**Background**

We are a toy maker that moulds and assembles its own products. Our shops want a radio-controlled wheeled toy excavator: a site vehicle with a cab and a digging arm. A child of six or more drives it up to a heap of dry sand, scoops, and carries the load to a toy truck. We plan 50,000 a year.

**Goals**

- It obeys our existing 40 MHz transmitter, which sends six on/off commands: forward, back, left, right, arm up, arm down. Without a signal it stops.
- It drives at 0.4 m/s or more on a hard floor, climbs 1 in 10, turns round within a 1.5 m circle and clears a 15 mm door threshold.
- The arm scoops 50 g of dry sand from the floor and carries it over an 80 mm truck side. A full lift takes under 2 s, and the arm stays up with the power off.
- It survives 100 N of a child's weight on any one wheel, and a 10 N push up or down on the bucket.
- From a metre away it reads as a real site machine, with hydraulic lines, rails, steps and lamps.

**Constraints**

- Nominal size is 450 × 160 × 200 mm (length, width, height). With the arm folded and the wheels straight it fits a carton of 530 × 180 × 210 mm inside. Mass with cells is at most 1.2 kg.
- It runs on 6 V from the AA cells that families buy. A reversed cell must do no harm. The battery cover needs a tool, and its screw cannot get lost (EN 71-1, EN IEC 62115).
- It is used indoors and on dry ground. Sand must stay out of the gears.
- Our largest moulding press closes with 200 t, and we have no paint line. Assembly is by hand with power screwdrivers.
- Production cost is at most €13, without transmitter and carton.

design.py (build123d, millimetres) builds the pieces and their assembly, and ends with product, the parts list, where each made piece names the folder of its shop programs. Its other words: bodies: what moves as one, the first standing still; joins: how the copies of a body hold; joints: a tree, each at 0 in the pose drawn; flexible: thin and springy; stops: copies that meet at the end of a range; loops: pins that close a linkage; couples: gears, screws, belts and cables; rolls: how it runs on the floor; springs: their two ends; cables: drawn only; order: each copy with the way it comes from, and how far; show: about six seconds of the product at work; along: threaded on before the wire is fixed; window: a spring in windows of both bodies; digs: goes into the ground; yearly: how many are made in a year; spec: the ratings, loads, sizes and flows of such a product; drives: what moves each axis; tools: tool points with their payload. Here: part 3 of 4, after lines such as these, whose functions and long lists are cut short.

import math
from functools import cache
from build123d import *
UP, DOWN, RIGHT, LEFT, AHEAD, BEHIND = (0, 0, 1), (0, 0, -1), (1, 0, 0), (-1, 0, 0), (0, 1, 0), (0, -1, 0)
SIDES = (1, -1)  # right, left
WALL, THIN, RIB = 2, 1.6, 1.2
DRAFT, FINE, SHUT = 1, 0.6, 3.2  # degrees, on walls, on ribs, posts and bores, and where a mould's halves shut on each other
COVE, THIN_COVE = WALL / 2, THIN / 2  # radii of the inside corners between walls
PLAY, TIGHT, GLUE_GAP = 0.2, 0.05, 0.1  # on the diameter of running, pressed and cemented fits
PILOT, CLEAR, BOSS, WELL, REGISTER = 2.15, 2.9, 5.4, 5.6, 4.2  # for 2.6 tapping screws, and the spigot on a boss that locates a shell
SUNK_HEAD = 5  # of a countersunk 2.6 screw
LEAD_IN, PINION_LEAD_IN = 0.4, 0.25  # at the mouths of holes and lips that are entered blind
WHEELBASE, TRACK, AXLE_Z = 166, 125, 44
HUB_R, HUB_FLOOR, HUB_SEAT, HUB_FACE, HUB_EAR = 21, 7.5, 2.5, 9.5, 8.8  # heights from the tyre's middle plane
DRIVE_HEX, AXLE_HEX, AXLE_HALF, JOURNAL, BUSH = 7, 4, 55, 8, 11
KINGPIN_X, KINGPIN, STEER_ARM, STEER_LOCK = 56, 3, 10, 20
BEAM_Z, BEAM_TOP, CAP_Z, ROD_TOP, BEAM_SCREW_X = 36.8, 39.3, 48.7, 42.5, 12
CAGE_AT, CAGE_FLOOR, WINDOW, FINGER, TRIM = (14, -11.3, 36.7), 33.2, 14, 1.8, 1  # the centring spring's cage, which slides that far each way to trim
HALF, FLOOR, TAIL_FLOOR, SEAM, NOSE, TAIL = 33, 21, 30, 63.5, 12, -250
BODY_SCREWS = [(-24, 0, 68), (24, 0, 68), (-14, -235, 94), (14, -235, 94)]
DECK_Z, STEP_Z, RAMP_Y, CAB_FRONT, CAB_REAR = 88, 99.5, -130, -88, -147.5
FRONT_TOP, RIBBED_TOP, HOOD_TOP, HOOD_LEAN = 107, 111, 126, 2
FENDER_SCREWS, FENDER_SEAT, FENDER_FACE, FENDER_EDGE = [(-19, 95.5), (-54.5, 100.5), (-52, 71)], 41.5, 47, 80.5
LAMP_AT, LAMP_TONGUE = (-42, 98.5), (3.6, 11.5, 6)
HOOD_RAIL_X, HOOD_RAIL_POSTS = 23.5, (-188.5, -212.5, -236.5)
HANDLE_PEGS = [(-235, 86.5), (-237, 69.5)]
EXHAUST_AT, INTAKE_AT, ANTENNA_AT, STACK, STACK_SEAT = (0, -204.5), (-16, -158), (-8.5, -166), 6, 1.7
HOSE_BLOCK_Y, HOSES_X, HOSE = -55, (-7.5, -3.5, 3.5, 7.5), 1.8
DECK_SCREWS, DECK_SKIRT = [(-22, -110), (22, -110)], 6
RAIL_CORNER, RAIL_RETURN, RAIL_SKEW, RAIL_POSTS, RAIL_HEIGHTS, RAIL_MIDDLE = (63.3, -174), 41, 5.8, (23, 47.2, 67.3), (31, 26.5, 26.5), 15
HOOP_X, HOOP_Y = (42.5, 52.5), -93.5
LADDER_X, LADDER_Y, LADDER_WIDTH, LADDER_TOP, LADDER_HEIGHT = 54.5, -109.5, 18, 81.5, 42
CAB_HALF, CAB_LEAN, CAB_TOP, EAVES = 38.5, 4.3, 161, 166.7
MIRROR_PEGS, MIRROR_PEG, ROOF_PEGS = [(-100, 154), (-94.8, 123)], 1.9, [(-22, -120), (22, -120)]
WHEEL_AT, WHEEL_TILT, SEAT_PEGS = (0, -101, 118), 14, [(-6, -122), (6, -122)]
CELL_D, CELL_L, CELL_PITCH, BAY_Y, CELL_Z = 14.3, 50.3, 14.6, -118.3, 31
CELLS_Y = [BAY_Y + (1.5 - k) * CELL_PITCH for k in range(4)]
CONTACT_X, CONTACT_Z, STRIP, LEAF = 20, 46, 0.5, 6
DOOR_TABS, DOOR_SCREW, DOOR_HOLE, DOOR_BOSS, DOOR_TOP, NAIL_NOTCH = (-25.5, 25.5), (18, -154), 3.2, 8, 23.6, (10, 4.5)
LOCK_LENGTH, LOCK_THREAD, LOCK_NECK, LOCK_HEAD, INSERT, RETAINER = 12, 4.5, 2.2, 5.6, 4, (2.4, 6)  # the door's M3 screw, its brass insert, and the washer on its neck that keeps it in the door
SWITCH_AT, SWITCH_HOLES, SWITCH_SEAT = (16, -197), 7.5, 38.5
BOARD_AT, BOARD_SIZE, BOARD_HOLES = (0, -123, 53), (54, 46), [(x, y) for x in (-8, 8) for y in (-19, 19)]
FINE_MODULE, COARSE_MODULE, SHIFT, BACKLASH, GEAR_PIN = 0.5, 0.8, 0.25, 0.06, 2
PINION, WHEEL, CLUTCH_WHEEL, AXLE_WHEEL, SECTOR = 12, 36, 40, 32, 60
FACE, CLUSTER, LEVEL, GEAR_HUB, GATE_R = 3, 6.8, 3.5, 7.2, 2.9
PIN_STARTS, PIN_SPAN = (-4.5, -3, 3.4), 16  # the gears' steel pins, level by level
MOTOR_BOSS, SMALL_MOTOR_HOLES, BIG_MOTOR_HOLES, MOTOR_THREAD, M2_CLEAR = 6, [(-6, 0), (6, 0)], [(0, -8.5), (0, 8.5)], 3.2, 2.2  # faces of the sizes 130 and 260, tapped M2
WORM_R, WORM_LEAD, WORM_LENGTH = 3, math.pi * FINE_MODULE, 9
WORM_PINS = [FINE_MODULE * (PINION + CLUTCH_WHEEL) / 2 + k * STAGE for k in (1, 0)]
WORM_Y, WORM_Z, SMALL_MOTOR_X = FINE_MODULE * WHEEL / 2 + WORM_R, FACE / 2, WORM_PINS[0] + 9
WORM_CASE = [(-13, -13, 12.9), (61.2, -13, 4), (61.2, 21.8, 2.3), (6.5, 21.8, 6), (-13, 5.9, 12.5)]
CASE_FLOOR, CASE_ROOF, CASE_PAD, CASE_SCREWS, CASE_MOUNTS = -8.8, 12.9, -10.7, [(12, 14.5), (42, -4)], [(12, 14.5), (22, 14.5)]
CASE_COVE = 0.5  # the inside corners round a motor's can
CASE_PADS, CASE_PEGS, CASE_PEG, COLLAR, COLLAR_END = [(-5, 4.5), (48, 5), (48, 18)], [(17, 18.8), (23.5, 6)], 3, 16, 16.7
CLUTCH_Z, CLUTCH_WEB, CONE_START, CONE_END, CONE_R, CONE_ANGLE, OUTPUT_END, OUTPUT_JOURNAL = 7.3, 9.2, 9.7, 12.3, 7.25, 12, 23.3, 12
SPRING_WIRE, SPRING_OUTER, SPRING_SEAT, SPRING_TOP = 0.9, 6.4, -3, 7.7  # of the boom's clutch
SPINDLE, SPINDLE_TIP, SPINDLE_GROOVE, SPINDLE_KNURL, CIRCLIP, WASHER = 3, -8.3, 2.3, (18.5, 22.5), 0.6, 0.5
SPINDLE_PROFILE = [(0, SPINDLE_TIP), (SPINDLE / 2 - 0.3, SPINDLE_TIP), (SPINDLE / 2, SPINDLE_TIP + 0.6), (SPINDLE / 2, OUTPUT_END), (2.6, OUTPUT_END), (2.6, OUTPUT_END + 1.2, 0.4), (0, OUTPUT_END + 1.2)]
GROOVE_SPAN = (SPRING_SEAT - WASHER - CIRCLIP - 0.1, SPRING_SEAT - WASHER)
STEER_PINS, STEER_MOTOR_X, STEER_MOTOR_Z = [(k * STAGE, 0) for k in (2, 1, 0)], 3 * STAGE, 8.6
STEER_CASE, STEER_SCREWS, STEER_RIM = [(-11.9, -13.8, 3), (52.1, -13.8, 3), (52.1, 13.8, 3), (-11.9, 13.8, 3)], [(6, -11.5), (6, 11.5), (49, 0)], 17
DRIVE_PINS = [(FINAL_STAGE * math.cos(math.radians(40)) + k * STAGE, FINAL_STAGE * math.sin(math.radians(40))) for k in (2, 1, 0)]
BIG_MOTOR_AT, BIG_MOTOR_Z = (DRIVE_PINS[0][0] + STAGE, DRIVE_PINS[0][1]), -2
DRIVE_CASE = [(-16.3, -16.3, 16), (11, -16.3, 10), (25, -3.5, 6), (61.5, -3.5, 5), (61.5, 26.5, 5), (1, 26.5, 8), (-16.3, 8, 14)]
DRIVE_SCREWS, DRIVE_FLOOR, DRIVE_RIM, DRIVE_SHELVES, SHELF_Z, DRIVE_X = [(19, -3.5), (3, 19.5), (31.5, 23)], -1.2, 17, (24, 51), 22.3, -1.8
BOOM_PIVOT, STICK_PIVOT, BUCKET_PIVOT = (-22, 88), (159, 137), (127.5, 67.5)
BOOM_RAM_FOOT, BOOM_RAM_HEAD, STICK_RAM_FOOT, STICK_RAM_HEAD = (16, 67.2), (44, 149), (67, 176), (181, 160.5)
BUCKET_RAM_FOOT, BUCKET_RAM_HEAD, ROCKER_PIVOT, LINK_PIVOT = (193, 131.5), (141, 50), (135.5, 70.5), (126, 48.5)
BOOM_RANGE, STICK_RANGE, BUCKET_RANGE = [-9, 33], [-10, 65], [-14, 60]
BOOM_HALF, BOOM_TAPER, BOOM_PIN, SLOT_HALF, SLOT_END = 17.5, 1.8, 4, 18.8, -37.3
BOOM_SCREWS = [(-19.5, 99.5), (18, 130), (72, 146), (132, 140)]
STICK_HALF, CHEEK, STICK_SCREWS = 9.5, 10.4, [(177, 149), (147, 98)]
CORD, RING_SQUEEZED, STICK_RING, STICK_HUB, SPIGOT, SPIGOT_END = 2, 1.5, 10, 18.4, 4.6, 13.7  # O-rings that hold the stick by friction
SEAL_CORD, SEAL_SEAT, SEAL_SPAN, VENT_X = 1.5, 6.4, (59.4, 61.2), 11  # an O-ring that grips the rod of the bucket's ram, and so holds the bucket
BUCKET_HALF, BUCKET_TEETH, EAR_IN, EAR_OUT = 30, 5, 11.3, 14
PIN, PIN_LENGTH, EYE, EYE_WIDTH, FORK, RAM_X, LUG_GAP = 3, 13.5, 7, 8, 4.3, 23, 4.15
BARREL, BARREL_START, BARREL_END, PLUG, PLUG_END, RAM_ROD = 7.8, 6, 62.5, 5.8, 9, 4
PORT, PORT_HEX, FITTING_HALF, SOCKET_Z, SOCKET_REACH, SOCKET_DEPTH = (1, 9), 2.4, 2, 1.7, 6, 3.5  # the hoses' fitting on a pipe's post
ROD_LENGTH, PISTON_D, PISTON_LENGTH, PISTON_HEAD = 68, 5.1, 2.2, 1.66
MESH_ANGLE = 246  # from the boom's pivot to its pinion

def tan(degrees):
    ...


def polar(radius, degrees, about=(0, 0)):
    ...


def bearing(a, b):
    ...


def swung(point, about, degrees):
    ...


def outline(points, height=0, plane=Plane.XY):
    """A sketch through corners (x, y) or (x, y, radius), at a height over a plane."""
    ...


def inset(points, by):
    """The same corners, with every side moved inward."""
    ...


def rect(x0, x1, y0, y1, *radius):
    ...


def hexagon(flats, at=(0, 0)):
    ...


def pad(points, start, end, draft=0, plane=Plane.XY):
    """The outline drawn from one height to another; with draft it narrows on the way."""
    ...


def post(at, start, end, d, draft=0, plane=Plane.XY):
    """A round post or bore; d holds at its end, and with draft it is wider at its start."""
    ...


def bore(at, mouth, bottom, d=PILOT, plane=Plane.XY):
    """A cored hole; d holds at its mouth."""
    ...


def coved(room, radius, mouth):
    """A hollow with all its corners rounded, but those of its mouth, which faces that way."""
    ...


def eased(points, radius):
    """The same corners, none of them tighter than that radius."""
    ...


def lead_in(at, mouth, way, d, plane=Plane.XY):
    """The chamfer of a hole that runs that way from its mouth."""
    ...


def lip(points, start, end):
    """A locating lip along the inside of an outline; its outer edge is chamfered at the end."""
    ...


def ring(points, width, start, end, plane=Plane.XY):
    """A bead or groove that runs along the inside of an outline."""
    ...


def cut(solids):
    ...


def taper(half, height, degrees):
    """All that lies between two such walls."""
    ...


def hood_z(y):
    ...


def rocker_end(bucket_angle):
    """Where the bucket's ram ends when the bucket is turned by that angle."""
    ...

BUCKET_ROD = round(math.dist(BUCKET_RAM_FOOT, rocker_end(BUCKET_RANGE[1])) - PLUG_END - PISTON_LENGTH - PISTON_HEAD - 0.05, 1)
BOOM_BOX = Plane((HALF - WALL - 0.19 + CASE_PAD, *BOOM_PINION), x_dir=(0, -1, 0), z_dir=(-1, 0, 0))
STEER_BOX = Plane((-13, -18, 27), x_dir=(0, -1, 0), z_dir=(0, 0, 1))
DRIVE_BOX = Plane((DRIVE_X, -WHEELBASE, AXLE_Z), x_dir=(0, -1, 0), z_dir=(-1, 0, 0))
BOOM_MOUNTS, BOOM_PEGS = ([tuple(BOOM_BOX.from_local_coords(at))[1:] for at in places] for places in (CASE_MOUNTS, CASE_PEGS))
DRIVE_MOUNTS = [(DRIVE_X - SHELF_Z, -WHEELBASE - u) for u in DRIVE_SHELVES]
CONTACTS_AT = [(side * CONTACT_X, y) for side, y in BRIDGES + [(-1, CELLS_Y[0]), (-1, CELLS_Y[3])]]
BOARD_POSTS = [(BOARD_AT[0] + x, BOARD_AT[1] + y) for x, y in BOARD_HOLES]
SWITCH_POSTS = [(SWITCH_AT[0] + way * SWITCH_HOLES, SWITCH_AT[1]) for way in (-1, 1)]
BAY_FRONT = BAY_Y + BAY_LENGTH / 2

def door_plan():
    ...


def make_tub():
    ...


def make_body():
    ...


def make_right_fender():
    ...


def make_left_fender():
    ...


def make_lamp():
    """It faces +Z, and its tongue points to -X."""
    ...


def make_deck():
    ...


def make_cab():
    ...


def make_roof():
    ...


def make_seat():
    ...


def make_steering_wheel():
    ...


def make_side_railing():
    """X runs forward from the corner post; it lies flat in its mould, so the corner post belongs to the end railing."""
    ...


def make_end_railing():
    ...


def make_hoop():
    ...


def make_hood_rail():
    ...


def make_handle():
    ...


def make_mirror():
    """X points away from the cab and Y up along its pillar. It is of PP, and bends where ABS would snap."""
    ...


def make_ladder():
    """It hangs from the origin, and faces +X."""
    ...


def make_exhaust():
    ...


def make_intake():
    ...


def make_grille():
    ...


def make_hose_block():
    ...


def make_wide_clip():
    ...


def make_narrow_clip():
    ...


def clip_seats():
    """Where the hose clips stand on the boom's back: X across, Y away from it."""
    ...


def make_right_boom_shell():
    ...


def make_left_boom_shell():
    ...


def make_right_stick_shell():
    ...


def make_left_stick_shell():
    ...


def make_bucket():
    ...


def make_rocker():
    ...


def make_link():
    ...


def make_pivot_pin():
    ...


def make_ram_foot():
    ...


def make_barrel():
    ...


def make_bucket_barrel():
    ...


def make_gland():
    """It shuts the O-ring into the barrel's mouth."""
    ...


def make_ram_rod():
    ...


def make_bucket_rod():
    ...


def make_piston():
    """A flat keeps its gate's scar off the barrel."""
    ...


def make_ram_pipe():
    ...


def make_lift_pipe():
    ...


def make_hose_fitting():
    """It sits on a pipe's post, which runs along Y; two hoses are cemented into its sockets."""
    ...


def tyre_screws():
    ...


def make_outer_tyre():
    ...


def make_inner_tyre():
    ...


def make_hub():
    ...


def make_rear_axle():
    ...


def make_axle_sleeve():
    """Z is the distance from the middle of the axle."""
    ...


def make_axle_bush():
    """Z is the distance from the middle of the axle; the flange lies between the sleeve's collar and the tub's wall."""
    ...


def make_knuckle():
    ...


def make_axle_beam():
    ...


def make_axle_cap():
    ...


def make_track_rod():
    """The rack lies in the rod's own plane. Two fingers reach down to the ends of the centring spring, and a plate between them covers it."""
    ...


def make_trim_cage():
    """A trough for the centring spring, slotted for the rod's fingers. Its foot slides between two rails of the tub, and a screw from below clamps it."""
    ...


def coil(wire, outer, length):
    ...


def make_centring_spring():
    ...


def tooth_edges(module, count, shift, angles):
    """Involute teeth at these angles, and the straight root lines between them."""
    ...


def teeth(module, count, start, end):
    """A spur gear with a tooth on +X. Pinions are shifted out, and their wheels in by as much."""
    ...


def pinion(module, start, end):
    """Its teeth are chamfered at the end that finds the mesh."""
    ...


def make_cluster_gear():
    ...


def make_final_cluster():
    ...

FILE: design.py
def make_axle_gear():
    low, high = 3 * LEVEL, 3 * LEVEL + 2 * FACE
    with BuildPart() as gear:
        add([teeth(COARSE_MODULE, AXLE_WHEEL, low, high), post((0, 0), low - 3, high + 2.8, JOURNAL), post((0, 0), low, high + 0.3, 10)])
        chamfer(gear.edges().sort_by(Axis.Z)[-1], LEAD_IN)
        cut([post((0, 0), start, end, 19.6) - post((0, 0), 0, 30, 10) for start, end in ((low - 1, low + 2), (high - 2, high + 1))])
        cut([pad(hexagon(AXLE_HEX + 0.17), end, low + FACE, FINE) for end in (low - 3, high + 3)])
    return gear.part


def make_motor_pinion():
    with BuildPart() as gear:
        add(pinion(FINE_MODULE, 0, FACE + 2))
        cut([post((0, 0), -1, 10, GEAR_PIN - TIGHT), post((0, 0), 0, PINION_LEAD_IN, GEAR_PIN - TIGHT, 45)])
    return gear.part


def make_worm():
    width = lambda r: WORM_LEAD / 4 + (r - WORM_R) * tan(20)
    groove = outline([(r, way * width(r)) for r, way in ((WORM_R - 0.6, -1), (WORM_R + 0.7, -1), (WORM_R + 0.7, 1), (WORM_R - 0.6, 1))], plane=Plane.XZ)
    turn = Solid.sweep(groove, Wire([Edge.make_helix(WORM_LEAD, WORM_LEAD, WORM_R)]), is_frenet=True)
    with BuildPart() as worm:
        add(post((0, 0), 0, WORM_LENGTH, 2 * WORM_R + 1).rotate(Axis.Z, 90))
        for k in range(-1, 7):
            cut(turn.moved(Pos(0, 0, k * WORM_LEAD)))
        cut(post((0, 0), -1, 10, GEAR_PIN - TIGHT))
    return worm.part


def clutch_cone(start, end):
    """The greased friction face. The spring's 28 N make it slip at 0.11 N m, and it holds as much while it slips."""
    return post((0, 0), end, start, 2 * (CONE_R + (start - CONE_START) * tan(CONE_ANGLE)), CONE_ANGLE)


def make_clutch_gear():
    with BuildPart() as gear:
        add([teeth(FINE_MODULE, CLUTCH_WHEEL, CLUTCH_Z, CLUTCH_Z + FACE), post((0, 0), CLUTCH_Z + FACE, CONE_END - 0.3, 18.2)])
        cut([clutch_cone(CLUTCH_WEB, CONE_END), post((0, 0), 0, 15, SPINDLE + 0.15), post((0, 0), 0, SPRING_TOP, SPRING_OUTER + PLAY)])
    return gear.part


def make_output_pinion():
    neck = COLLAR_END + 0.1
    with BuildPart() as gear:
        add([clutch_cone(CONE_START, CONE_END), post((0, 0), CONE_END, CASE_ROOF - 0.15, 15), post((0, 0), CONE_END, neck, OUTPUT_JOURNAL - 0.1, FINE), pinion(COARSE_MODULE, neck, OUTPUT_END)])
        cut([post((0, 0), 0, 30, SPINDLE - TIGHT), post((0, 0), CONE_START, SPINDLE_KNURL[0], SPINDLE + 0.03, FINE), lead_in((0, 0), OUTPUT_END, -1, SPINDLE - TIGHT), post((0, 0), CONE_START, neck - THIN, 8.6, DRAFT) - post((0, 0), neck, CONE_START, 5.8, DRAFT)])
    return gear.part


def make_clutch_spindle():
    """Its head and a circlip take the spring's force, so that the clutch goes into its case as one finished pack."""
    with BuildPart() as spindle:
        revolve(outline(SPINDLE_PROFILE, plane=Plane.XZ), Axis.Z)
        revolve(outline(rect(SPINDLE_GROOVE / 2, SPINDLE, *GROOVE_SPAN), plane=Plane.XZ), Axis.Z, mode=Mode.SUBTRACT)
    return spindle.part


def make_boom_sector():
    edges, first, last = tooth_edges(COARSE_MODULE, SECTOR, -SHIFT, [MESH_ANGLE + 360 / SECTOR * (k + 0.5) for k in range(-7, 3)])
    back = [last, *(polar(7.4, angle) for angle in (-30, 30, 90, 150)), first]
    with BuildPart() as sector:
        extrude(Face(Wire(edges + [Edge.make_line(a, b) for a, b in zip(back, back[1:])])), FACE, both=True)
        cut([post((0, 0), way * 1.3, way * 4, 41.6) - post((0, 0), -5, 5, 12.4) for way in (-1, 1)] + [pad(rect(-3.55, 3.55, -3.55, 3.55, 0.4), -4, 4)])
    return sector.part


MOTOR_AXIS = Plane((SMALL_MOTOR_X, WORM_Y, WORM_Z), x_dir=(0, 0, 1), z_dir=(-1, 0, 0))


def case_notches():
    """The seats of the motor's two bosses, and the way out for its leads."""
    return [post((0, 0), -30, -24, 10.1, plane=MOTOR_AXIS), post((0, 0), -1, 2, 6.1, plane=MOTOR_AXIS), pad(rect(50, 54, -14, -10), WORM_Z - 1.2, WORM_Z + 1.2)]


def case_half(floor):
    """A tray from the seam to that floor, with the ribs that cradle the motor."""
    way = math.copysign(1, floor)
    room = coved(pad(eased(inset(WORM_CASE, WALL), CASE_COVE + 0.2), WORM_Z, floor, FINE), CASE_COVE, (0, 0, -way))
    ribs = [rect(SMALL_MOTOR_X - 1.6, SMALL_MOTOR_X - 0.2, 6.5, 20.5), rect(37, 50, 2.9, 4.3)]
    return pad(WORM_CASE, WORM_Z, floor + way * THIN, FINE).cut(room).fuse(*(pad(rib, floor + way * 0.5, WORM_Z, FINE) for rib in ribs))


def pin_seat(at, mouth, bottom):
    """A blind hole for a gear's pin, with its lead-in."""
    return [post(at, mouth, bottom, GEAR_PIN, FINE), lead_in(at, mouth, math.copysign(1, bottom - mouth), GEAR_PIN)]

def make_gearcase_base():
    """Five pads lie on the body's wall, and two pegs locate it there."""
    low, wall, bearing_top = CASE_FLOOR - 0.5, BOOM_BOX.to_local_coords(taper(HALF - WALL, SEAM, FINE)), GROOVE_SPAN[0] - 0.25
    with BuildPart() as base:
        add([case_half(CASE_FLOOR), ring(inset(WORM_CASE, WALL / 2 + 0.05), WALL / 2 - 0.05, WORM_Z, WORM_Z + 1.2)])
        add([post((x, 0), low, k * LEVEL - PLAY, 4.4, DRAFT) for k, x in enumerate(WORM_PINS)] + [post((0, 0), low, bearing_top, 6.4, DRAFT)])
        add([post(at, low, CASE_ROOF - 2.3, BOSS, FINE) for at in CASE_SCREWS] + [post(CASE_MOUNTS[1], low, -2.6, BOSS, FINE)])
        add([post(at, low, CASE_PAD - 1, BOSS) & wall for at in CASE_MOUNTS + CASE_PADS])
        add([solid for at in CASE_PEGS for solid in (post(at, low, CASE_PAD - 1.4, CASE_PEG), post(at, CASE_PAD - 1.4, CASE_PAD - 1.4 - LEAD_IN, CASE_PEG - 2 * LEAD_IN, 45))])
        add(pad(rect(38, 55, WORM_Y - 0.8, WORM_Y + 0.8), low, WORM_Z - 10.05))
        cut([solid for k, x in enumerate(WORM_PINS) for solid in pin_seat((x, 0), k * LEVEL - PLAY, PIN_STARTS[k] - 0.1)])
        cut([post((0, 0), bearing_top, SPINDLE_TIP - 0.15, SPINDLE + 0.1, FINE), lead_in((0, 0), bearing_top, -1, SPINDLE + 0.1)])
        cut([bore(at, CASE_ROOF - 2.3, 0) for at in CASE_SCREWS] + [bore(at, CASE_PAD - 0.2, CASE_PAD + 7) for at in CASE_MOUNTS] + case_notches())
    return base.part


def make_gearcase_cover():
    """Its collar bears the pinion, and lies in the tub's saddle."""
    high, rebate = CASE_ROOF + 0.5, inset(WORM_CASE, WALL / 2 - 0.05)
    with BuildPart() as cover:
        add([case_half(CASE_ROOF), ring(inset(WORM_CASE, -0.35), 1, WORM_Z, WORM_Z + 2)])
        cut([ring(rebate, WALL / 2 + 0.2, WORM_Z - 1, WORM_Z + 1.35), pad(inset(rebate, -0.3), WORM_Z, WORM_Z + 0.6, 27) - pad(inset(rebate, 0.5), 0, 5)])
        add([post((x, 0), high, k * LEVEL + CLUSTER + PLAY, 4.4, FINE) for k, x in enumerate(WORM_PINS)] + [post(at, high, CASE_ROOF - 2.3, WELL + 2.4, FINE) for at in CASE_SCREWS])
        add([pad(rect(38, 55, WORM_Y - 0.8, WORM_Y + 0.8), high, WORM_Z + 10.05), post((0, 0), high, COLLAR_END, COLLAR)])
        cut([solid for k, x in enumerate(WORM_PINS) for solid in pin_seat((x, 0), k * LEVEL + CLUSTER + PLAY, PIN_STARTS[k] + PIN_SPAN + 0.1)])
        cut([post((0, 0), CASE_ROOF, COLLAR_END, OUTPUT_JOURNAL + 0.1, FINE), lead_in((0, 0), CASE_ROOF, 1, OUTPUT_JOURNAL + 0.1)])
        cut([post(at, 20, CASE_ROOF - 2.3 + THIN, WELL, FINE) for at in CASE_SCREWS] + [post(at, 5, 20, CLEAR) for at in CASE_SCREWS] + case_notches())
    return cover.part


def can(at, d, flats, start, end, draft=0):
    """A motor's can, or its seat: round with two flats that face X."""
    return post(at, start, end, d, draft) & pad(rect(at[0] - flats / 2 - abs(end - start) * tan(draft), at[0] + flats / 2 + abs(end - start) * tan(draft), at[1] - d, at[1] + d), start, end, draft)


def motor_seat(at, holes, face, way):
    """The pilot for a motor's front boss and the holes for its two M2 screws, through a wall that runs that way from its face."""
    screws = [post((at[0] + x, at[1] + y), face, face + way * THIN, M2_CLEAR) for x, y in holes]
    return [post(at, face, face + way * THIN, MOTOR_BOSS + 0.05), lead_in(at, face, way, MOTOR_BOSS + 0.05), *screws]


def make_drive_case():
    """The motor is screwed to it by its face, and its can stands free in the air."""
    outside = DRIVE_FLOOR - THIN
    with BuildPart() as case:
        add(pad(DRIVE_CASE, DRIVE_RIM, outside, FINE))
        cut(coved(pad(inset(DRIVE_CASE, WALL), DRIVE_RIM, DRIVE_FLOOR, FINE), THIN_COVE, UP))
        add([post(at, outside + 1, k * LEVEL - PLAY, 4.4, DRAFT) for k, at in enumerate(DRIVE_PINS)] + [post(DRIVE_PINS[k], outside + 1, PIN_STARTS[k] - 1.3, 4.4) for k in (0, 1)])
        add([post((0, 0), outside + 1, 3 * LEVEL - PLAY, JOURNAL + 3.4, DRAFT), *(post(at, outside + 1, DRIVE_RIM, BOSS, FINE) for at in DRIVE_SCREWS)])
        add(can(BIG_MOTOR_AT, 27, 21.2, outside + 1, BIG_MOTOR_Z + THIN))
        cut([solid for k, at in enumerate(DRIVE_PINS) for solid in pin_seat(at, k * LEVEL - PLAY, PIN_STARTS[k] - 0.1)] + [bore(at, DRIVE_RIM, 2) for at in DRIVE_SCREWS])
        cut([can(BIG_MOTOR_AT, 24.4, 18.7, outside, BIG_MOTOR_Z), *motor_seat(BIG_MOTOR_AT, BIG_MOTOR_HOLES, BIG_MOTOR_Z, 1)])
        cut([post((0, 0), -5, 3 * LEVEL, JOURNAL + PLAY, DRAFT), lead_in((0, 0), 3 * LEVEL - PLAY, -1, JOURNAL + PLAY)])
    return case.part


def gear_lid(plan, pins, screws, rim, wall, lip_from):
    """The lid of a three-stage spur train: a plate with a lip, and bosses for the pins. Returns what to add and what to cut."""
    mouths = [k * LEVEL + CLUSTER + PLAY for k in (0, 1)] + [rim]
    edge = lip(inset(plan, wall + 0.1), rim, rim - 1.5).cut(*(post(at, 10, 20, BOSS + 0.6) for at in screws), pad(rect(-20, lip_from, -20, 30), 10, 20))
    bosses = [post(at, rim, mouth, 4.4, FINE) for at, mouth in zip(pins[:2], mouths)] + [post(pins[2], rim + 1, PIN_STARTS[2] + PIN_SPAN + 1.4, 4.4)]
    holes = [solid for at, mouth, start in zip(pins, mouths, PIN_STARTS) for solid in pin_seat(at, mouth, start + PIN_SPAN + 0.1)]
    return [pad(plan, rim, rim + THIN), edge, *bosses], holes + [post(at, 10, 20, CLEAR) for at in screws]


def make_drive_lid():
    plate, holes = gear_lid(DRIVE_CASE, DRIVE_PINS, DRIVE_SCREWS, DRIVE_RIM, WALL, 21)
    with BuildPart() as lid:
        add(plate)
        add([pad(rect(x - 4, x + 4, 0, WALL), DRIVE_RIM + THIN, SHELF_Z + 2.8, FINE) for x in DRIVE_SHELVES])
        cut([*holes, post((0, 0), 10, 20, JOURNAL + PLAY), lead_in((0, 0), DRIVE_RIM, 1, JOURNAL + PLAY)])
        cut([pad([(x - 1.55, 30), (x - 1.45, SHELF_Z - 1.45, 1.4), (x + 1.45, SHELF_Z - 1.45, 1.4), (x + 1.55, 30)], -4, 1, plane=Plane.XZ) for x in DRIVE_SHELVES])
    return lid.part


def make_steering_cover():
    """The motor stands in its well, shaft down. Its front end holds the rack down."""
    at, plan = (STEER_MOTOR_X, 0), [(max(x, -10.5), y, r) for x, y, r in STEER_CASE]
    plate, holes = gear_lid(plan, STEER_PINS, STEER_SCREWS, STEER_RIM, THIN, 10)
    with BuildPart() as cover:
        add([*plate, can(at, 23.8, 19.2, STEER_RIM + 1, STEER_MOTOR_Z - THIN, FINE), pad(rect(STEER_PINS[0][0], STEER_MOTOR_X - 8, -1.5, 1.5), STEER_RIM + 1, STEER_MOTOR_Z - THIN, FINE)])
        cut([*holes, coved(can(at, 20 + 2 * CASE_COVE, 15 + 2 * CASE_COVE, STEER_RIM + THIN, STEER_MOTOR_Z, FINE), CASE_COVE, UP), *motor_seat(at, [(y, x) for x, y in SMALL_MOTOR_HOLES], STEER_MOTOR_Z, -1)])
    return cover.part


def make_clutch_spring():
    return coil(SPRING_WIRE, SPRING_OUTER, SPRING_TOP - SPRING_SEAT)


# ---------------------------------------------------------------- battery bay and receiver
def make_battery_door():
    hook = [(BAY_FRONT + y, FLOOR + z) for y, z in ((0, 0), (THIN + 0.1, 0), (THIN + 0.1, WALL + 0.05), (3.4, WALL + 0.05), (3.4, 3.3), (0, 3.3))]
    with BuildPart() as door:
        extrude(outline(inset(door_plan(), 0.15), FLOOR), THIN)
        add([pad(hook, x - 3, x + 3, plane=Plane.YZ) for x in DOOR_TABS])
        add([pad(rect(x - 0.6, x + 0.6, CELLS_Y[3] - 4, CELLS_Y[0] + 4), FLOOR + 1, CELL_Z - CELL_D / 2 - 0.15) for x in (-14, 14)])
        add(post(DOOR_SCREW, FLOOR + 1, DOOR_TOP, DOOR_BOSS))
        cut([post(DOOR_SCREW, FLOOR, FLOOR + (LOCK_HEAD - DOOR_HOLE) / 2, DOOR_HOLE, 45), post(DOOR_SCREW, FLOOR, DOOR_TOP, DOOR_HOLE)])
    return door.part


# A contact's underside runs along its foot, down the leaf and out along the lip: (length, turn at its end).
# The leaves are made with the free turn, and drawn as a cell of full length presses them back.
FREE_TURN, PRESSED_BACK = -106, 4.2
CONTACT_RUN, CONTACT_BEND, FOOT = [(8.2, FREE_TURN + PRESSED_BACK), (15.6, 57), (4.2, 0)], 0.6, 4
SOLDER_EYE, SOLDER_HOLE, TERMINAL_TAIL = (-5.5, 0), 1.4, -7.5


def contact_leaf(y):
    corners, heading = [(0, 0)], 0
    for length, turn in CONTACT_RUN:
        corners.append(polar(length, heading, corners[-1]))
        heading += turn
    headings = [0, CONTACT_RUN[0][1], heading]
    backs = [(0, STRIP), *(polar(STRIP / math.cos(math.radians(b - a) / 2), (a + b) / 2 + 90, at) for a, b, at in zip(headings, headings[1:], corners[1:])), polar(STRIP, heading + 90, corners[3])]
    face = [corners[0], (*corners[1], CONTACT_BEND), (*corners[2], CONTACT_BEND + STRIP), corners[3]]
    back = [backs[3], (*backs[2], CONTACT_BEND), (*backs[1], CONTACT_BEND + STRIP), backs[0]]
    return pad(face + back, -y - LEAF / 2, -y + LEAF / 2, plane=Plane.XZ)


def make_bridge_contact():
    half = (CELL_PITCH + LEAF) / 2
    with BuildPart() as contact:
        add([pad(rect(-FOOT, FOOT, -half, half), 0, STRIP), contact_leaf(-CELL_PITCH / 2), contact_leaf(CELL_PITCH / 2)])
        cut(post((0, 0), -1, 1, CLEAR))
    return contact.part


def make_terminal_contact():
    with BuildPart() as contact:
        add([pad(rect(TERMINAL_TAIL, FOOT, -LEAF / 2, LEAF / 2), 0, STRIP), contact_leaf(0)])
        cut([post((0, 0), -1, 1, CLEAR), post(SOLDER_EYE, -1, 1, SOLDER_HOLE)])
    return contact.part


def make_receiver():
    with BuildPart() as board:
        with BuildSketch():
            Rectangle(*BOARD_SIZE)
            with Locations(BOARD_HOLES):
                Circle(CLEAR / 2, mode=Mode.SUBTRACT)
        extrude(amount=THIN)
    return board.part


# ---------------------------------------------------------------- bought parts
def cross_screw(d, length, head, chamfered=0):
    """A screw with a head of that profile; it is pointed for tapping, unless its tip is only chamfered."""
    top = head[-1][1]
    tip = [(d / 2 - chamfered, -length), (d / 2, chamfered - length)] if chamfered else [(d / 10, -length), (d / 2, 0.8 * d - length)]
    with BuildPart() as screw:
        revolve(outline([(0, -length), *tip, *head, (0, top)], plane=Plane.XZ), Axis.Z)
        cut([pad(rect(-x, x, -y, y), top + 0.1, top - 0.45 * d, 5) for x, y in ((0.45 * d, d / 8), (d / 8, 0.45 * d))])
    return screw.part


def tapping_screw(length):
    return cross_screw(2.6, length, [(1.3, 0), (2.45, 0), (2.45, 1.25), (1.65, 2.16)])


def make_sunk_screw():
    return cross_screw(2.6, 8, [(1.3, 1.3 - SUNK_HEAD / 2), (SUNK_HEAD / 2, 0)])


def make_piston_screw():
    return cross_screw(2, 8, [(1, 0), (1.9, 0), (1.9, 0.96), (1.3, PISTON_HEAD)])


def make_motor_screw():
    return cross_screw(2, 4, [(1, 0), (2, 0), (2, 0.7), (1.2, 1.6)], 0.25)


def make_door_screw():
    neck = LOCK_THREAD - LOCK_LENGTH
    return cross_screw(3, LOCK_LENGTH, [(1.5, neck - 0.4), (LOCK_NECK / 2, neck), (LOCK_NECK / 2, (LOCK_NECK - LOCK_HEAD) / 2), (LOCK_HEAD / 2, 0)], 0.3)


def make_door_insert():
    with BuildPart() as insert:
        revolve(outline(rect(1.5, INSERT / 2, -INSERT, 0), plane=Plane.XZ), Axis.Z)
    return insert.part


def make_circlip():
    with BuildPart() as clip:
        add(post((0, 0), 0, CIRCLIP, 6))
        cut([post((0, 0), -1, 1, SPINDLE_GROOVE), pad(rect(0, 4, -0.95, 0.95), -1, 1)])
    return clip.part


def dowel(d, length):
    with BuildPart() as pin:
        add(post((0, 0), 0, length, d))
        chamfer(pin.edges().filter_by(GeomType.CIRCLE), d / 10)
    return pin.part


def make_washer(bore_d=2.7, outside=6):
    with BuildPart() as washer:
        revolve(outline(rect(bore_d / 2, outside / 2, 0, WASHER), plane=Plane.XZ), Axis.Z)
    return washer.part


def o_ring(bore_d, cord):
    with BuildPart() as rubber:
        Torus((bore_d + cord) / 2, cord / 2)
    return rubber.part


def make_antenna_tie():
    """Drawn tight round the wire, under the hood, and cut short."""
    with BuildPart() as tie:
        add([post((0, 0), 0, -2.5, 3.2), pad(rect(1, 5, -2, 2), 0, -2.5)])
        cut(post((0, 0), 1, -3, 1))
    return tie.part


def make_cell():
    r = CELL_D / 2
    with BuildPart() as cell:
        revolve(outline([(0, 0), (r - 0.4, 0), (r, 0.5), (r, 48.6), (r - 0.4, 49.1), (2.55, 49.1), (2.55, CELL_L), (0, CELL_L)], plane=Plane.XZ), Axis.Z)
    return cell.part


def make_small_motor():
    """Size 130; its flats face Y."""
    with BuildPart() as motor:
        add([can((0, 0), 20, 15, -25, 0).rotate(Axis.Z, 90), post((0, 0), 0, 1.6, MOTOR_BOSS), post((0, 0), -27, -25, 10), *(pad(rect(x - 0.8, x + 0.8, -10.5, -7), -23.2, -22.8) for x in (-3.5, 3.5))])
        cut([post((0, 0), -26, 2, GEAR_PIN + 0.04), *(post(at, 0, -MOTOR_THREAD, 2) for at in SMALL_MOTOR_HOLES)])
    return motor.part


def make_big_motor():
    """Size 260 with flats."""
    with BuildPart() as motor:
        add([can((0, 0), 24, 18.3, -27, 0), post((0, 0), -29, 1.6, MOTOR_BOSS), *(pad(rect(-1, 1, y - 0.2, y + 0.2), -29.5, -26) for y in (-7, 7))])
        cut([post((0, 0), -26, 2, GEAR_PIN + 0.04), *(post(at, 0, -MOTOR_THREAD, 2) for at in BIG_MOTOR_HOLES)])
    return motor.part


def make_motor_shaft():
    with BuildPart() as shaft:
        add(post((0, 0), -25.95, 9.5, GEAR_PIN))
    return shaft.part


def make_switch():
    with BuildPart() as switch:
        add([pad(rect(-SWITCH_HOLES - 2.4, SWITCH_HOLES + 2.4, -2.8, 2.8), 0, 0.4), pad(rect(-4.9, 4.9, -2.8, 2.8), 0, 5), *(pad(rect(x - 0.2, x + 0.2, -0.8, 0.8), 5, 8) for x in (-3, 0, 3))])
        cut([pad(rect(-3, 3, -1.55, 1.55), -1, 1), pad(rect(-4, 4, -2.05, 2.05), 0.9, 3.1), *(post((way * SWITCH_HOLES, 0), -1, 1, CLEAR) for way in (-1, 1))])
    return switch.part


def make_switch_slider():
    with BuildPart() as slider:
        add([pad(rect(-1.5, 1.5, -1.5, 1.5), -10, 1), pad(rect(-2.5, 2.5, -2, 2), 0.95, 3.05)])
    return slider.part


# ---------------------------------------------------------------- places
ARM = Plane.YZ.location
BOOM_PHASE = 360 - MESH_ANGLE
STEER_MOTOR = Plane(STEER_BOX.from_local_coords((STEER_MOTOR_X, 0, STEER_MOTOR_Z)), x_dir=LEFT, z_dir=DOWN)
WHEELS = [(side, y) for y in (0, -WHEELBASE) for side in SIDES]
RAMS = [(side * RAM_X, BOOM_RAM_FOOT, BOOM_RAM_HEAD) for side in SIDES] + [(0, STICK_RAM_FOOT, STICK_RAM_HEAD), (0, BUCKET_RAM_FOOT, BUCKET_RAM_HEAD)]
LINKAGE = [BUCKET_PIVOT, ROCKER_PIVOT, LINK_PIVOT, BUCKET_RAM_HEAD]


def facing(at, way, x_dir=None):
    return Plane(at, x_dir=x_dir, z_dir=way).location


def aimed(x, start, end):
    """In the arm's plane at x, with X pointing from start to end."""
    return ARM * Pos(*start, x) * Rot(0, 0, bearing(start, end))


def meshing(angle, count, other, direction=0):
    """The turn of a gear that meshes with one turned by angle, and lies in that direction from it."""
    return direction + 180 + 180 / other - (angle - direction) * count / other


def worm_train(phase):
    """The turns of the boom gearbox's first gear, second gear and worm."""
    second = meshing(phase, CLUTCH_WHEEL, PINION)
    first = meshing(second, WHEEL, PINION)
    lead = math.radians((first - 85) % 10 - 5) * FINE_MODULE * WHEEL / 2
    return first, second, 270 - 360 * (SMALL_MOTOR_X - WORM_PINS[0] - 4 + lead) / WORM_LEAD


def spur_train(third):
    """The turns of three cluster gears in a row, and of their motor."""
    second = meshing(third, WHEEL, PINION)
    first = meshing(second, WHEEL, PINION)
    return first, second, third, meshing(first, WHEEL, PINION)


def wheel_place(side, y):
    return facing((side * TRACK / 2, y, AXLE_Z), (side, 0, 0), BEHIND)


def mirror_place(side):
    (top_y, top_z), (y, z) = MIRROR_PEGS
    along = Vector(0, top_y - y, top_z - z)
    return facing((side * (CAB_HALF - (z - DECK_Z) * tan(CAB_LEAN)), y, z), Vector(side, 0, 0).cross(along), (side, 0, 0))


if __name__ == "__main__":
    screws = {length: tapping_screw(length) for length in (6, 8, 10)}
    steer, boom, drive = STEER_BOX.location, BOOM_BOX.location, DRIVE_BOX.location
    steer_turns, boom_turns, drive_turns = spur_train(0), worm_train(BOOM_PHASE), spur_train(meshing(0, AXLE_WHEEL, PINION, bearing((0, 0), DRIVE_PINS[2])))
    trains = [(steer, STEER_PINS, steer_turns), (boom, [(x, 0) for x in WORM_PINS], boom_turns), (drive, DRIVE_PINS, drive_turns)]
    stage = lambda k: [box * Pos(*pins[k], k * LEVEL) * Rot(0, 0, turns[k]) for box, pins, turns in trains if k < len(pins)]
    small_motors, big_motor = [STEER_MOTOR.location, boom * MOTOR_AXIS.location], drive * Pos(*BIG_MOTOR_AT, BIG_MOTOR_Z)
    piston = aimed(0, BUCKET_RAM_HEAD, BUCKET_RAM_FOOT) * facing((BUCKET_ROD, 0, 0), RIGHT)
    cluster, pin, shaft, gear_pin = make_cluster_gear(), make_pivot_pin(), make_motor_shaft(), dowel(GEAR_PIN, PIN_SPAN)

    def copies(piece, places):
        return [place * piece for place in places]

    assembly = Compound(children=[
        Location() * make_tub(),  # Tub-1
        Location() * make_body(),  # Body-1
        Location() * make_deck(),  # Deck-1
        Location() * make_cab(),  # Cab-1
        Location() * make_roof(),  # Roof-1
        Pos(0, SEAT_PEGS[0][1], DECK_Z) * make_seat(),  # Seat-1
        Pos(WHEEL_AT) * make_steering_wheel(),  # Steering wheel-1
        Location() * make_right_fender(),  # Right fender-1
        Location() * make_left_fender(),  # Left fender-1
        *copies(make_lamp(), [facing((side * FENDER_FACE, *LAMP_AT), AHEAD, (side, 0, 0)) for side in SIDES]),  # Lamp
        *copies(make_side_railing(), [Pos(side * RAIL_CORNER[0], RAIL_CORNER[1], 0) * Rot(0, 0, 90 + side * RAIL_SKEW) for side in SIDES]),  # Side railing
        *copies(make_end_railing(), [Pos(side * RAIL_CORNER[0], RAIL_CORNER[1], STEP_Z) * Rot(0, 0, 90 + side * 90) for side in SIDES]),  # End railing
        *copies(make_hoop(), [Pos(side * sum(HOOP_X) / 2, HOOP_Y, DECK_Z) for side in SIDES]),  # Hoop
        *copies(make_hood_rail(), [Pos(side * HOOD_RAIL_X, 0, 0) for side in SIDES]),  # Hood rail
        *copies(make_handle(), [facing((side * (HALF + 0.2), *HANDLE_PEGS[0]), (side, 0, 0), (0, *polar(1, bearing(*HANDLE_PEGS)))) for side in SIDES]),  # Handle
        *copies(make_mirror(), [mirror_place(side) for side in SIDES]),  # Mirror
        *copies(make_ladder(), [Pos(side * LADDER_X, LADDER_Y, LADDER_TOP) * Rot(0, 0, 90 - 90 * side) for side in SIDES]),  # Ladder
        Pos(*EXHAUST_AT, hood_z(EXHAUST_AT[1]) + STACK_SEAT) * make_exhaust(),  # Exhaust-1
        Pos(*INTAKE_AT, HOOD_TOP + 0.6) * make_intake(),  # Air intake-1
        Location() * make_grille(),  # Grille-1
        Pos(0, HOSE_BLOCK_Y, FRONT_TOP) * make_hose_block(),  # Hose block-1
        *copies(make_outer_tyre(), [wheel_place(*at) for at in WHEELS]),  # Outer tyre
        *copies(make_inner_tyre(), [wheel_place(*at) * Rot(180, 0, 0) for at in WHEELS]),  # Inner tyre
        *copies(make_hub(), [wheel_place(*at) for at in WHEELS]),  # Hub
        ARM * make_right_boom_shell(),  # Right boom shell-1
        ARM * make_left_boom_shell(),  # Left boom shell-1
        ARM * Pos(BOOM_PIVOT) * make_boom_sector(),  # Boom sector-1
        *copies(make_wide_clip(), [ARM * seat.location for seat in clip_seats()[:2]]),  # Wide clip
        ARM * clip_seats()[2].location * make_narrow_clip(),  # Narrow clip-1
        ARM * make_right_stick_shell(),  # Right stick shell-1
        ARM * make_left_stick_shell(),  # Left stick shell-1
        ARM * make_bucket(),  # Bucket-1
        *copies(make_rocker(), [aimed(x, ROCKER_PIVOT, BUCKET_RAM_HEAD) for x in (EAR_IN, -EAR_OUT)]),  # Rocker
        aimed(0, LINK_PIVOT, BUCKET_RAM_HEAD) * make_link(),  # Link-1
        *copies(make_ram_foot(), [aimed(*ram) for ram in RAMS]),  # Ram foot
        *copies(make_barrel(), [aimed(*ram) for ram in RAMS[:3]]),  # Barrel
        aimed(*RAMS[3]) * make_bucket_barrel(),  # Bucket barrel-1
        *copies(make_lift_pipe(), [aimed(*ram) for ram in RAMS[:2]]),  # Lift pipe
        *copies(make_ram_pipe(), [aimed(*ram) for ram in RAMS[2:]]),  # Ram pipe
        *copies(make_hose_fitting(), [aimed(*ram) * Pos(PORT) for ram in RAMS[2:]]),  # Hose fitting
        aimed(*RAMS[3]) * make_gland(),  # Gland-1
        *copies(make_ram_rod(), [aimed(x, head, foot) for x, foot, head in RAMS[:3]]),  # Ram rod
        aimed(0, BUCKET_RAM_HEAD, BUCKET_RAM_FOOT) * make_bucket_rod(),  # Bucket rod-1
        piston * make_piston(),  # Piston-1
        piston * Pos(0, 0, PISTON_LENGTH) * make_piston_screw(),  # Piston screw-1
        *copies(pin, [facing((side * (EAR_OUT + 0.1), *at), (side, 0, 0)) for at in LINKAGE for side in SIDES]),  # Link pin
        *copies(pin, [facing((side * (RAM_X + LUG_GAP + 1.9), *BOOM_RAM_FOOT), (side, 0, 0)) for side in SIDES]),  # Foot pin
        *copies(pin, [facing((side * (RAM_X + EYE_WIDTH / 2 + 0.1), *BOOM_RAM_HEAD), (side, 0, 0)) for side in SIDES]),  # Head pin
        facing((-32.5, *BOOM_PIVOT), RIGHT) * dowel(BOOM_PIN, 65),  # Boom pin-1
        facing((0, -WHEELBASE, AXLE_Z), LEFT, BEHIND) * make_rear_axle(),  # Rear axle-1
        *copies(make_axle_sleeve(), [facing((0, -WHEELBASE, AXLE_Z), (side, 0, 0), BEHIND) for side in SIDES]),  # Axle sleeve
        *copies(make_axle_bush(), [facing((0, -WHEELBASE, AXLE_Z), (side, 0, 0)) for side in SIDES]),  # Axle bush
        Location() * make_axle_beam(),  # Axle beam-1
        Location() * make_axle_cap(),  # Axle cap-1
        Location() * make_track_rod(),  # Track rod-1
        *copies(make_knuckle(), [Pos(side * KINGPIN_X, 0, AXLE_Z) * Rot(0, 90 - 90 * side, 0) for side in SIDES]),  # Knuckle
        *copies(dowel(KINGPIN, 16), [Pos(side * KINGPIN_X, 0, AXLE_Z - 8) for side in SIDES]),  # Kingpin
        Pos(*CAGE_AT[:2], 0) * make_trim_cage(),  # Trim cage-1
        facing(Vector(CAGE_AT) - (WINDOW / 2, 0, 0), RIGHT) * make_centring_spring(),  # Centring spring-1
        steer * make_steering_cover(),  # Steering cover-1
        boom * make_gearcase_base(),  # Gearcase base-1
        boom * make_gearcase_cover(),  # Gearcase cover-1
        *copies(make_small_motor(), small_motors),  # Small motor
        *copies(shaft, small_motors),  # Small motor shaft
        small_motors[1] * Pos(0, 0, 4) * Rot(0, 0, boom_turns[2]) * make_worm(),  # Worm-1
        *copies(cluster, stage(0)),  # First gear
        *copies(cluster, stage(1)),  # Second gear
        *copies(make_final_cluster(), stage(2)),  # Third gear
        *copies(gear_pin, [box * Pos(*at, z) for box, pins, turns in trains for at, z in zip(pins, PIN_STARTS)]),  # Gear pin
        boom * Rot(0, 0, BOOM_PHASE) * make_clutch_gear(),  # Clutch gear-1
        boom * Rot(0, 0, BOOM_PHASE) * make_output_pinion(),  # Output pinion-1
        boom * make_clutch_spindle(),  # Clutch spindle-1
        boom * Pos(0, 0, SPRING_SEAT) * make_clutch_spring(),  # Clutch spring-1
        boom * Pos(0, 0, SPRING_SEAT - WASHER) * make_washer(3.2, 7),  # Clutch washer-1
        boom * Pos(0, 0, SPRING_SEAT - WASHER - CIRCLIP) * make_circlip(),  # Clutch circlip-1
        drive * make_drive_case(),  # Drive case-1
        drive * make_drive_lid(),  # Drive lid-1
        big_motor * make_big_motor(),  # Drive motor-1
        big_motor * shaft,  # Drive motor shaft-1
        *copies(make_motor_pinion(), [steer * Pos(STEER_MOTOR_X, 0, FACE + 1.5) * Rot(0, 0, steer_turns[3]) * Rot(180, 0, 0), drive * Pos(BIG_MOTOR_AT) * Rot(0, 0, drive_turns[3])]),  # Motor pinion
        *copies(make_motor_screw(), [motor * Pos(*at, THIN) for motor, holes in ((small_motors[0], SMALL_MOTOR_HOLES), (big_motor, BIG_MOTOR_HOLES)) for at in holes]),  # Motor screw
        drive * make_axle_gear(),  # Axle gear-1
        Location() * make_battery_door(),  # Battery door-1
        *copies(make_bridge_contact(), [Pos(x, y, CONTACT_Z) * Rot(0, 0, 180 * (x < 0)) for x, y in CONTACTS_AT[:3]]),  # Bridge contact
        *copies(make_terminal_contact(), [Pos(x, y, CONTACT_Z) * Rot(0, 0, 180) for x, y in CONTACTS_AT[3:]]),  # Terminal contact
        *copies(make_cell(), [facing((-way * CELL_L / 2, y, CELL_Z), (way, 0, 0)) for way, y in zip(SIDES * 2, CELLS_Y)]),  # Cell
        Pos(BOARD_AT) * make_receiver(),  # Receiver-1
        Pos(*SWITCH_AT, SWITCH_SEAT) * make_switch(),  # Switch-1
        Pos(SWITCH_AT[0] + 1.5, SWITCH_AT[1], SWITCH_SEAT) * make_switch_slider(),  # Switch slider-1
        *copies(screws[8], [facing((x, y, z - THIN), DOWN) for x, y, z in BODY_SCREWS]),  # Body screw
        *copies(screws[8], [Pos(*at, DECK_Z) for at in DECK_SCREWS]),  # Deck screw
        *copies(screws[8], [facing((side * (FENDER_SEAT + THIN), *at), (side, 0, 0)) for side in SIDES for at in FENDER_SCREWS]),  # Fender screw
        *copies(screws[10], [wheel_place(*wheel) * facing((*at, HUB_FLOOR - 2 * THIN + 0.2), DOWN) for wheel in WHEELS for at in tyre_screws()]),  # Tyre screw
        *copies(make_washer(), [wheel_place(*at) * Pos(0, 0, HUB_FACE + PLAY) for at in WHEELS]),  # Hub washer
        *copies(screws[8], [wheel_place(*at) * Pos(0, 0, HUB_FACE + PLAY + 0.5) for at in WHEELS]),  # Hub screw
        *copies(screws[10], [facing((THIN + 1, *at), RIGHT) for at in BOOM_SCREWS]),  # Boom screw
        *copies(screws[10], [facing((THIN + 1, *at), RIGHT) for at in STICK_SCREWS]),  # Stick screw
        *copies(screws[8], [facing((side * (SPIGOT_END + 0.5), *STICK_PIVOT), (side, 0, 0)) for side in SIDES]),  # Pivot screw
        *copies(make_washer(), [facing((side * SPIGOT_END, *STICK_PIVOT), (side, 0, 0)) for side in SIDES]),  # Pivot washer
        *copies(o_ring(STICK_RING, CORD), [facing((side * (CHEEK - RING_SQUEEZED / 2), *STICK_PIVOT), RIGHT) for side in SIDES]),  # Stick ring
        aimed(*RAMS[3]) * facing((sum(SEAL_SPAN) / 2, 0, 0), RIGHT) * o_ring(RAM_ROD, SEAL_CORD),  # Bucket ring-1
        Pos(*ANTENNA_AT, HOOD_TOP - WALL) * make_antenna_tie(),  # Antenna tie-1
        *copies(screws[10], [Pos(side * BEAM_SCREW_X, 0, BEAM_TOP + 1.5) for side in SIDES]),  # Axle screw
        *copies(screws[8], [box * Pos(*at, z + THIN) for box, places, z in ((steer, STEER_SCREWS, STEER_RIM), (boom, CASE_SCREWS, CASE_ROOF - 2.3), (drive, DRIVE_SCREWS, DRIVE_RIM)) for at in places]),  # Case screw
        facing((*CAGE_AT[:2], FLOOR), DOWN) * screws[8],  # Trim screw-1
        *copies(make_sunk_screw(), [facing((HALF, *at), RIGHT) for at in BOOM_MOUNTS]),  # Mount screw
        *copies(screws[8], [Pos(*at, AXLE_Z + WALL) for at in DRIVE_MOUNTS]),  # Drive screw
        *copies(screws[6], [Pos(*at, CONTACT_Z + STRIP) for at in CONTACTS_AT]),  # Contact screw
        *copies(screws[6], [Pos(*at, SWITCH_SEAT + 0.4) for at in SWITCH_POSTS]),  # Switch screw
        *copies(screws[8], [Pos(*at, BOARD_AT[2] + THIN) for at in BOARD_POSTS]),  # Board screw

        facing((*DOOR_SCREW, FLOOR), DOWN) * make_door_screw(),  # Door screw-1
        Pos(*DOOR_SCREW, FLOOR + LOCK_LENGTH) * make_door_insert(),  # Door insert-1
        Pos(*DOOR_SCREW, DOOR_TOP) * make_washer(*RETAINER),  # Door retainer-1
    ])


# ---------------------------------------------------------------- product
YELLOW, BLACK, WHITE, SILVER = "#f7b81c plastic", "#17171a plastic", "#f1efe6 plastic", "#c9ccd1 plastic"
ACETAL, NYLON, GLASS_NYLON, WIRE_STEEL = "acetal (POM)", "PA6", "PA6-GF30", "cold-heading steel C10C"


def named(piece, *numbers):
    return [f"{piece}-{k}" for k in numbers]


def made(material, finish, *names):
    return {name: {"folder": name.lower().replace(" ", "_"), "material": material, "finish": finish} for name in names}


def bought(what, *names, **more):
    return {name: {"bought": what, **more} for name in names}


def put(names, way=UP, travel=30, **more):
    return {"put": [names] if isinstance(names, str) else names, "from": list(way), "travel": travel, **more}


def hinge(name, on, at, axis=RIGHT, **more):
    return {"name": name, "type": "hinge", "on": on, "moves": name, "at": list(at), "axis": list(axis), **more}


def slide(name, on, at, axis, limits, **more):
    return {"name": name, "type": "slide", "on": on, "moves": name, "at": list(at), "axis": list(axis), "range": limits, **more}


def meshes(follows, drive, ratio, *between):
    return {"follows": follows, "drive": drive, "ratio": ratio, "between": list(between)}


def point(plane, *local):
    return list(plane.from_local_coords(local))


def wheel_copies(k):
    return [f"Outer tyre-{k}", f"Inner tyre-{k}", f"Hub-{k}", *named("Tyre screw", *range(3 * k - 2, 3 * k + 1))]


def wheel_group(k, side):
    inward = (-side, 0, 0)
    return {"group": f"wheel {k}", "steps": [{"put": [f"Outer tyre-{k}"]}, put(f"Hub-{k}", inward), put(f"Inner tyre-{k}", inward), put(wheel_copies(k)[3:], inward, 40)]}


def boom_gearbox():
    way = BOOM_BOX.z_dir
    motor = [{"put": ["Small motor-2", "Small motor shaft-2"]}, put("Worm-1", -BOOM_BOX.x_dir, 12)]
    clutch = [{"put": ["Output pinion-1"]}, put("Clutch spindle-1", way, 35), *(put(f"Clutch {piece}-1", -way, 20) for piece in ("gear", "spring", "washer"))]
    steps = [{"put": ["Gearcase base-1"]}, put(named("Gear pin", 4, 5), way), {"group": "boom motor", "steps": motor}, put("@boom motor", way), put("First gear-2", way), put("Second gear-2", way)]
    steps += [{"group": "clutch", "steps": [*clutch, put("Clutch circlip-1", -BOOM_BOX.x_dir, 8)]}, put("@clutch", way, 35), put("Gearcase cover-1", way), put(named("Case screw", 4, 5), way)]
    return {"group": "boom gearbox", "steps": steps}


def spur_joints(name, box, places, axis):
    return [hinge(f"{name} {gear}", "frame", point(box, *at, 0), axis) for gear, at in zip(("first gear", "second gear", "third gear", "motor"), places)]


def spur_couples(name, first, second, third, pinion):
    return [
        meshes(f"{name} second gear", f"{name} third gear", -WHEEL / PINION, second, third),
        meshes(f"{name} first gear", f"{name} second gear", -WHEEL / PINION, first, second),
        meshes(f"{name} motor", f"{name} first gear", -WHEEL / PINION, pinion, first),
    ]


def tapped(holes):
    return [{"male": False, "d": 2, "pitch": 0.4, "from": [*at, 0], "to": [*at, -MOTOR_THREAD]} for at in holes]


RAM_NAMES, PISTON = ["right lift", "left lift", "stick", "bucket"], ["Piston-1", "Piston screw-1"]
RAM_BARRELS, RAM_RODS = [*named("Barrel", 1, 2, 3), "Bucket barrel-1"], [*named("Ram rod", 1, 2, 3), "Bucket rod-1"]
RAM_PIPES, SEAL = [["Lift pipe-1"], ["Lift pipe-2"], ["Ram pipe-1", "Hose fitting-1"], ["Ram pipe-2", "Hose fitting-2"]], ["Bucket ring-1", "Gland-1"]


def ram_way(k):
    return Vector(0, *polar(1, bearing(*RAMS[k][1:])))


def ram_group(k):
    way, sealed = ram_way(k), RAM_NAMES[k] == "bucket"
    steps = [{"put": [RAM_BARRELS[k]]}, *(put(copy, way, 6) for copy in SEAL if sealed), put(RAM_RODS[k], way, 50), *(put(copy, -way, 40) for copy in PISTON if sealed)]
    return {"group": RAM_NAMES[k] + " ram", "steps": [*steps, put(f"Ram foot-{k + 1}", -way, 8), *(put(copy, (0, -way.Z, way.Y), 6) for copy in RAM_PIPES[k])]}


def ram_strokes():
    """How far each rod slides in and out from where it is drawn."""
    lift = [math.dist(BOOM_RAM_FOOT, swung(BOOM_RAM_HEAD, BOOM_PIVOT, angle)) for angle in BOOM_RANGE]
    stick = [math.dist(STICK_RAM_FOOT, swung(STICK_RAM_HEAD, STICK_PIVOT, angle)) for angle in STICK_RANGE]
    bucket = [math.dist(BUCKET_RAM_FOOT, rocker_end(angle)) for angle in BUCKET_RANGE]
    return [sorted(round(length - math.dist(*ram[1:]), 2) for length in lengths) for ram, lengths in zip(RAMS, (lift, lift, stick, bucket))]


def cable(d, finish, *points):
    """Through (body, place) or (body, place, direction); elsewhere it heads from the point before to the point after."""
    places = [Vector(*entry[1]) for entry in points]
    ways = [Vector(*entry[2]) if len(entry) > 2 else places[min(k + 1, len(places) - 1)] - places[max(k - 1, 0)] for k, entry in enumerate(points)]
    return {"d": d, "finish": finish, "through": [[entry[0], list(place), list(way.normalized())] for entry, place, way in zip(points, places, ways)]}


def lead(colour, *points):
    return cable(1.1, colour + " plastic", *(("frame", *entry) if isinstance(entry[0], (tuple, list)) else ("frame", entry) for entry in points))


SOCKETS = {"battery": (-20, -18), "drive": (20, -18), "steering": (-20, 18), "boom": (20, 18), "antenna": (0, -19)}  # on the board
SOCKET_PITCH = {name: 2.5 if name == "battery" else 2 for name in SOCKETS}  # JST XH for the supply and JST PH for the rest: neither plug enters the other's socket


def socket(name, pin):
    return (BOARD_AT[0] + SOCKETS[name][0] + SOCKET_PITCH[name] * (pin - 1.5), BOARD_AT[1] + SOCKETS[name][1], BOARD_AT[2] + THIN), UP


def motor_leads():
    leads = []
    for pin, colour, way in ((1, "red", -1), (2, "black", 1)):
        (x, y, z), tag = socket("drive", pin)[0], point(DRIVE_BOX, BIG_MOTOR_AT[0], BIG_MOTOR_AT[1] + 7 * way, BIG_MOTOR_Z - 29.5)
        leads.append(lead(colour, socket("drive", pin), (x, y - 5, z + 14), (x + 5, -185, 72 + way), ((tag[0] + 0.2, -203, tag[2] + 1), BEHIND), (tag, BEHIND)))
        (x, y, z), tag = socket("steering", pin)[0], point(STEER_MOTOR, -3.5 * way, -10.5, -23)
        leads.append(lead(colour, socket("steering", pin), (x, y + 5, z + 14), (x + 3 + way, -82, z + 12), (tag, AHEAD)))
        x, y, z = socket("boom", pin)[0]
        tag, notch, out = (point(BOOM_BOX, *at) for at in ((SMALL_MOTOR_X + 23, WORM_Y - 10.5, WORM_Z + 3.5 * way), (52 + way, -12, WORM_Z), (52 + way * 2, -18, WORM_Z + 1)))
        run = [(x - 3, y - 7, z + 15), (x - 6, y - 25, z + 20), (x - 14, y - 22, z + 21), (x - 11, y - 3, z + 17), (12 + way, y + 7.4, z + 3), (12 + way, y + 9, 46), (15 + way, y + 14.5, 42.5)]
        leads.append(lead(colour, socket("boom", pin), *run, out, (notch, BOOM_BOX.y_dir), (tag, BOOM_BOX.y_dir)))
    return leads


def supply_leads():
    minus, plus = ((x - SOLDER_EYE[0], y, CONTACT_Z + STRIP) for x, y in CONTACTS_AT[3:])
    common, live = ((SWITCH_AT[0] + x, SWITCH_AT[1], SWITCH_SEAT + 8) for x in (0, 3))
    return [
        lead("red", (plus, (0, -1, 0.4)), (-9, -147.5, 49.5), (6, -149, 52), (14, -166, 56), (16, -190, 55), (common, DOWN)),
        lead("red", (live, UP), (19, -188, 59), (12, -160, 64), (-14, -145, 68), (socket("battery", 1)[0], DOWN)),
        lead("black", (minus, UP), (-14.5, -98, 58), (-14, -112, 68), (-18, -135, 69), (socket("battery", 2)[0], DOWN)),
    ]


def antenna():
    x, y = ANTENNA_AT
    inside = [socket("antenna", 1), ((-3, -156, 85),), ((x, y, HOOD_TOP - 6), UP), ((x, y, HOOD_TOP + 1), UP)]
    outside = [(x - 3, y - 2, 133), (-20, -173, 134.5), (-37, -170, 121), (-46, -150, 105), (-47, -122, 109), (-44, -101, 126.5), (-35, -55, 143), (-27, -5, 156), (-23, 25, 164), (-22, 42, 157)]
    return cable(1, "black plastic", *(("frame", *entry) for entry in inside), *(("frame", at) for at in outside))


def hoses():
    seats = [Plane(ARM * seat.location) for seat in clip_seats()]
    through = lambda k, x: ("boom", point(seats[k], -x, 2, 0), seats[k].z_dir)
    port = lambda k, side, out: (f"{RAM_NAMES[k]} barrel", list((aimed(*RAMS[k]) * Pos(PORT[0] - out, PORT[1], side * SOCKET_Z)).position), ram_way(k))
    plugged = lambda k, side: [port(k, side, SOCKET_REACH + 2), port(k, side, SOCKET_REACH - SOCKET_DEPTH)]
    run = []
    for x in HOSES_X:
        side = math.copysign(1, x)
        start = [("frame", (x, HOSE_BLOCK_Y, FRONT_TOP + 1), UP), ("frame", (x, HOSE_BLOCK_Y, FRONT_TOP + 7), UP), ("frame", (x, -45, 125), AHEAD), ("boom", (x, -24, 121), AHEAD), through(0, x), through(1, x)]
        if abs(x) < 5:
            rest = [("boom", (x, 35, 175.5)), ("boom", (x * 0.8, 46, 185.5)), *plugged(2, side)]
        else:
            rest = [("boom", (x * 1.2, 44, 171), AHEAD), ("boom", (x * 1.2, 68, 167.2)), ("boom", (x * 0.7, 100, 161.5)), through(2, side * 1.8), ("boom", (side * 1.8, 155, 157))]
            rest += [("stick", (side * 1.8, 179.3, 156.3), (0, 1, -0.41)), ("stick", (side * 1.8, 189.5, 153.2)), ("stick", (side * 1.8, 200.5, 143)), *plugged(3, side)]
        run.append(cable(HOSE, "black rubber", *start, *rest))
    return run


# Small ABS trim is solvent-cemented on its pegs
CEMENTED = [(trim, "Body-1") for trim in ("Exhaust-1", "Air intake-1", "Grille-1", "Hose block-1")]
CEMENTED += [(trim, "Deck-1") for trim in ("Ladder-1", "Ladder-2", "Seat-1", "Steering wheel-1")]
CEMENTED += [("Roof-1", "Cab-1"), ("Lamp-1", "Right fender-1"), ("Lamp-2", "Left fender-1")]
CEMENTED += [(copy, barrel) for k, barrel in enumerate(RAM_BARRELS) for copy in (f"Ram foot-{k + 1}", RAM_PIPES[k][0])]
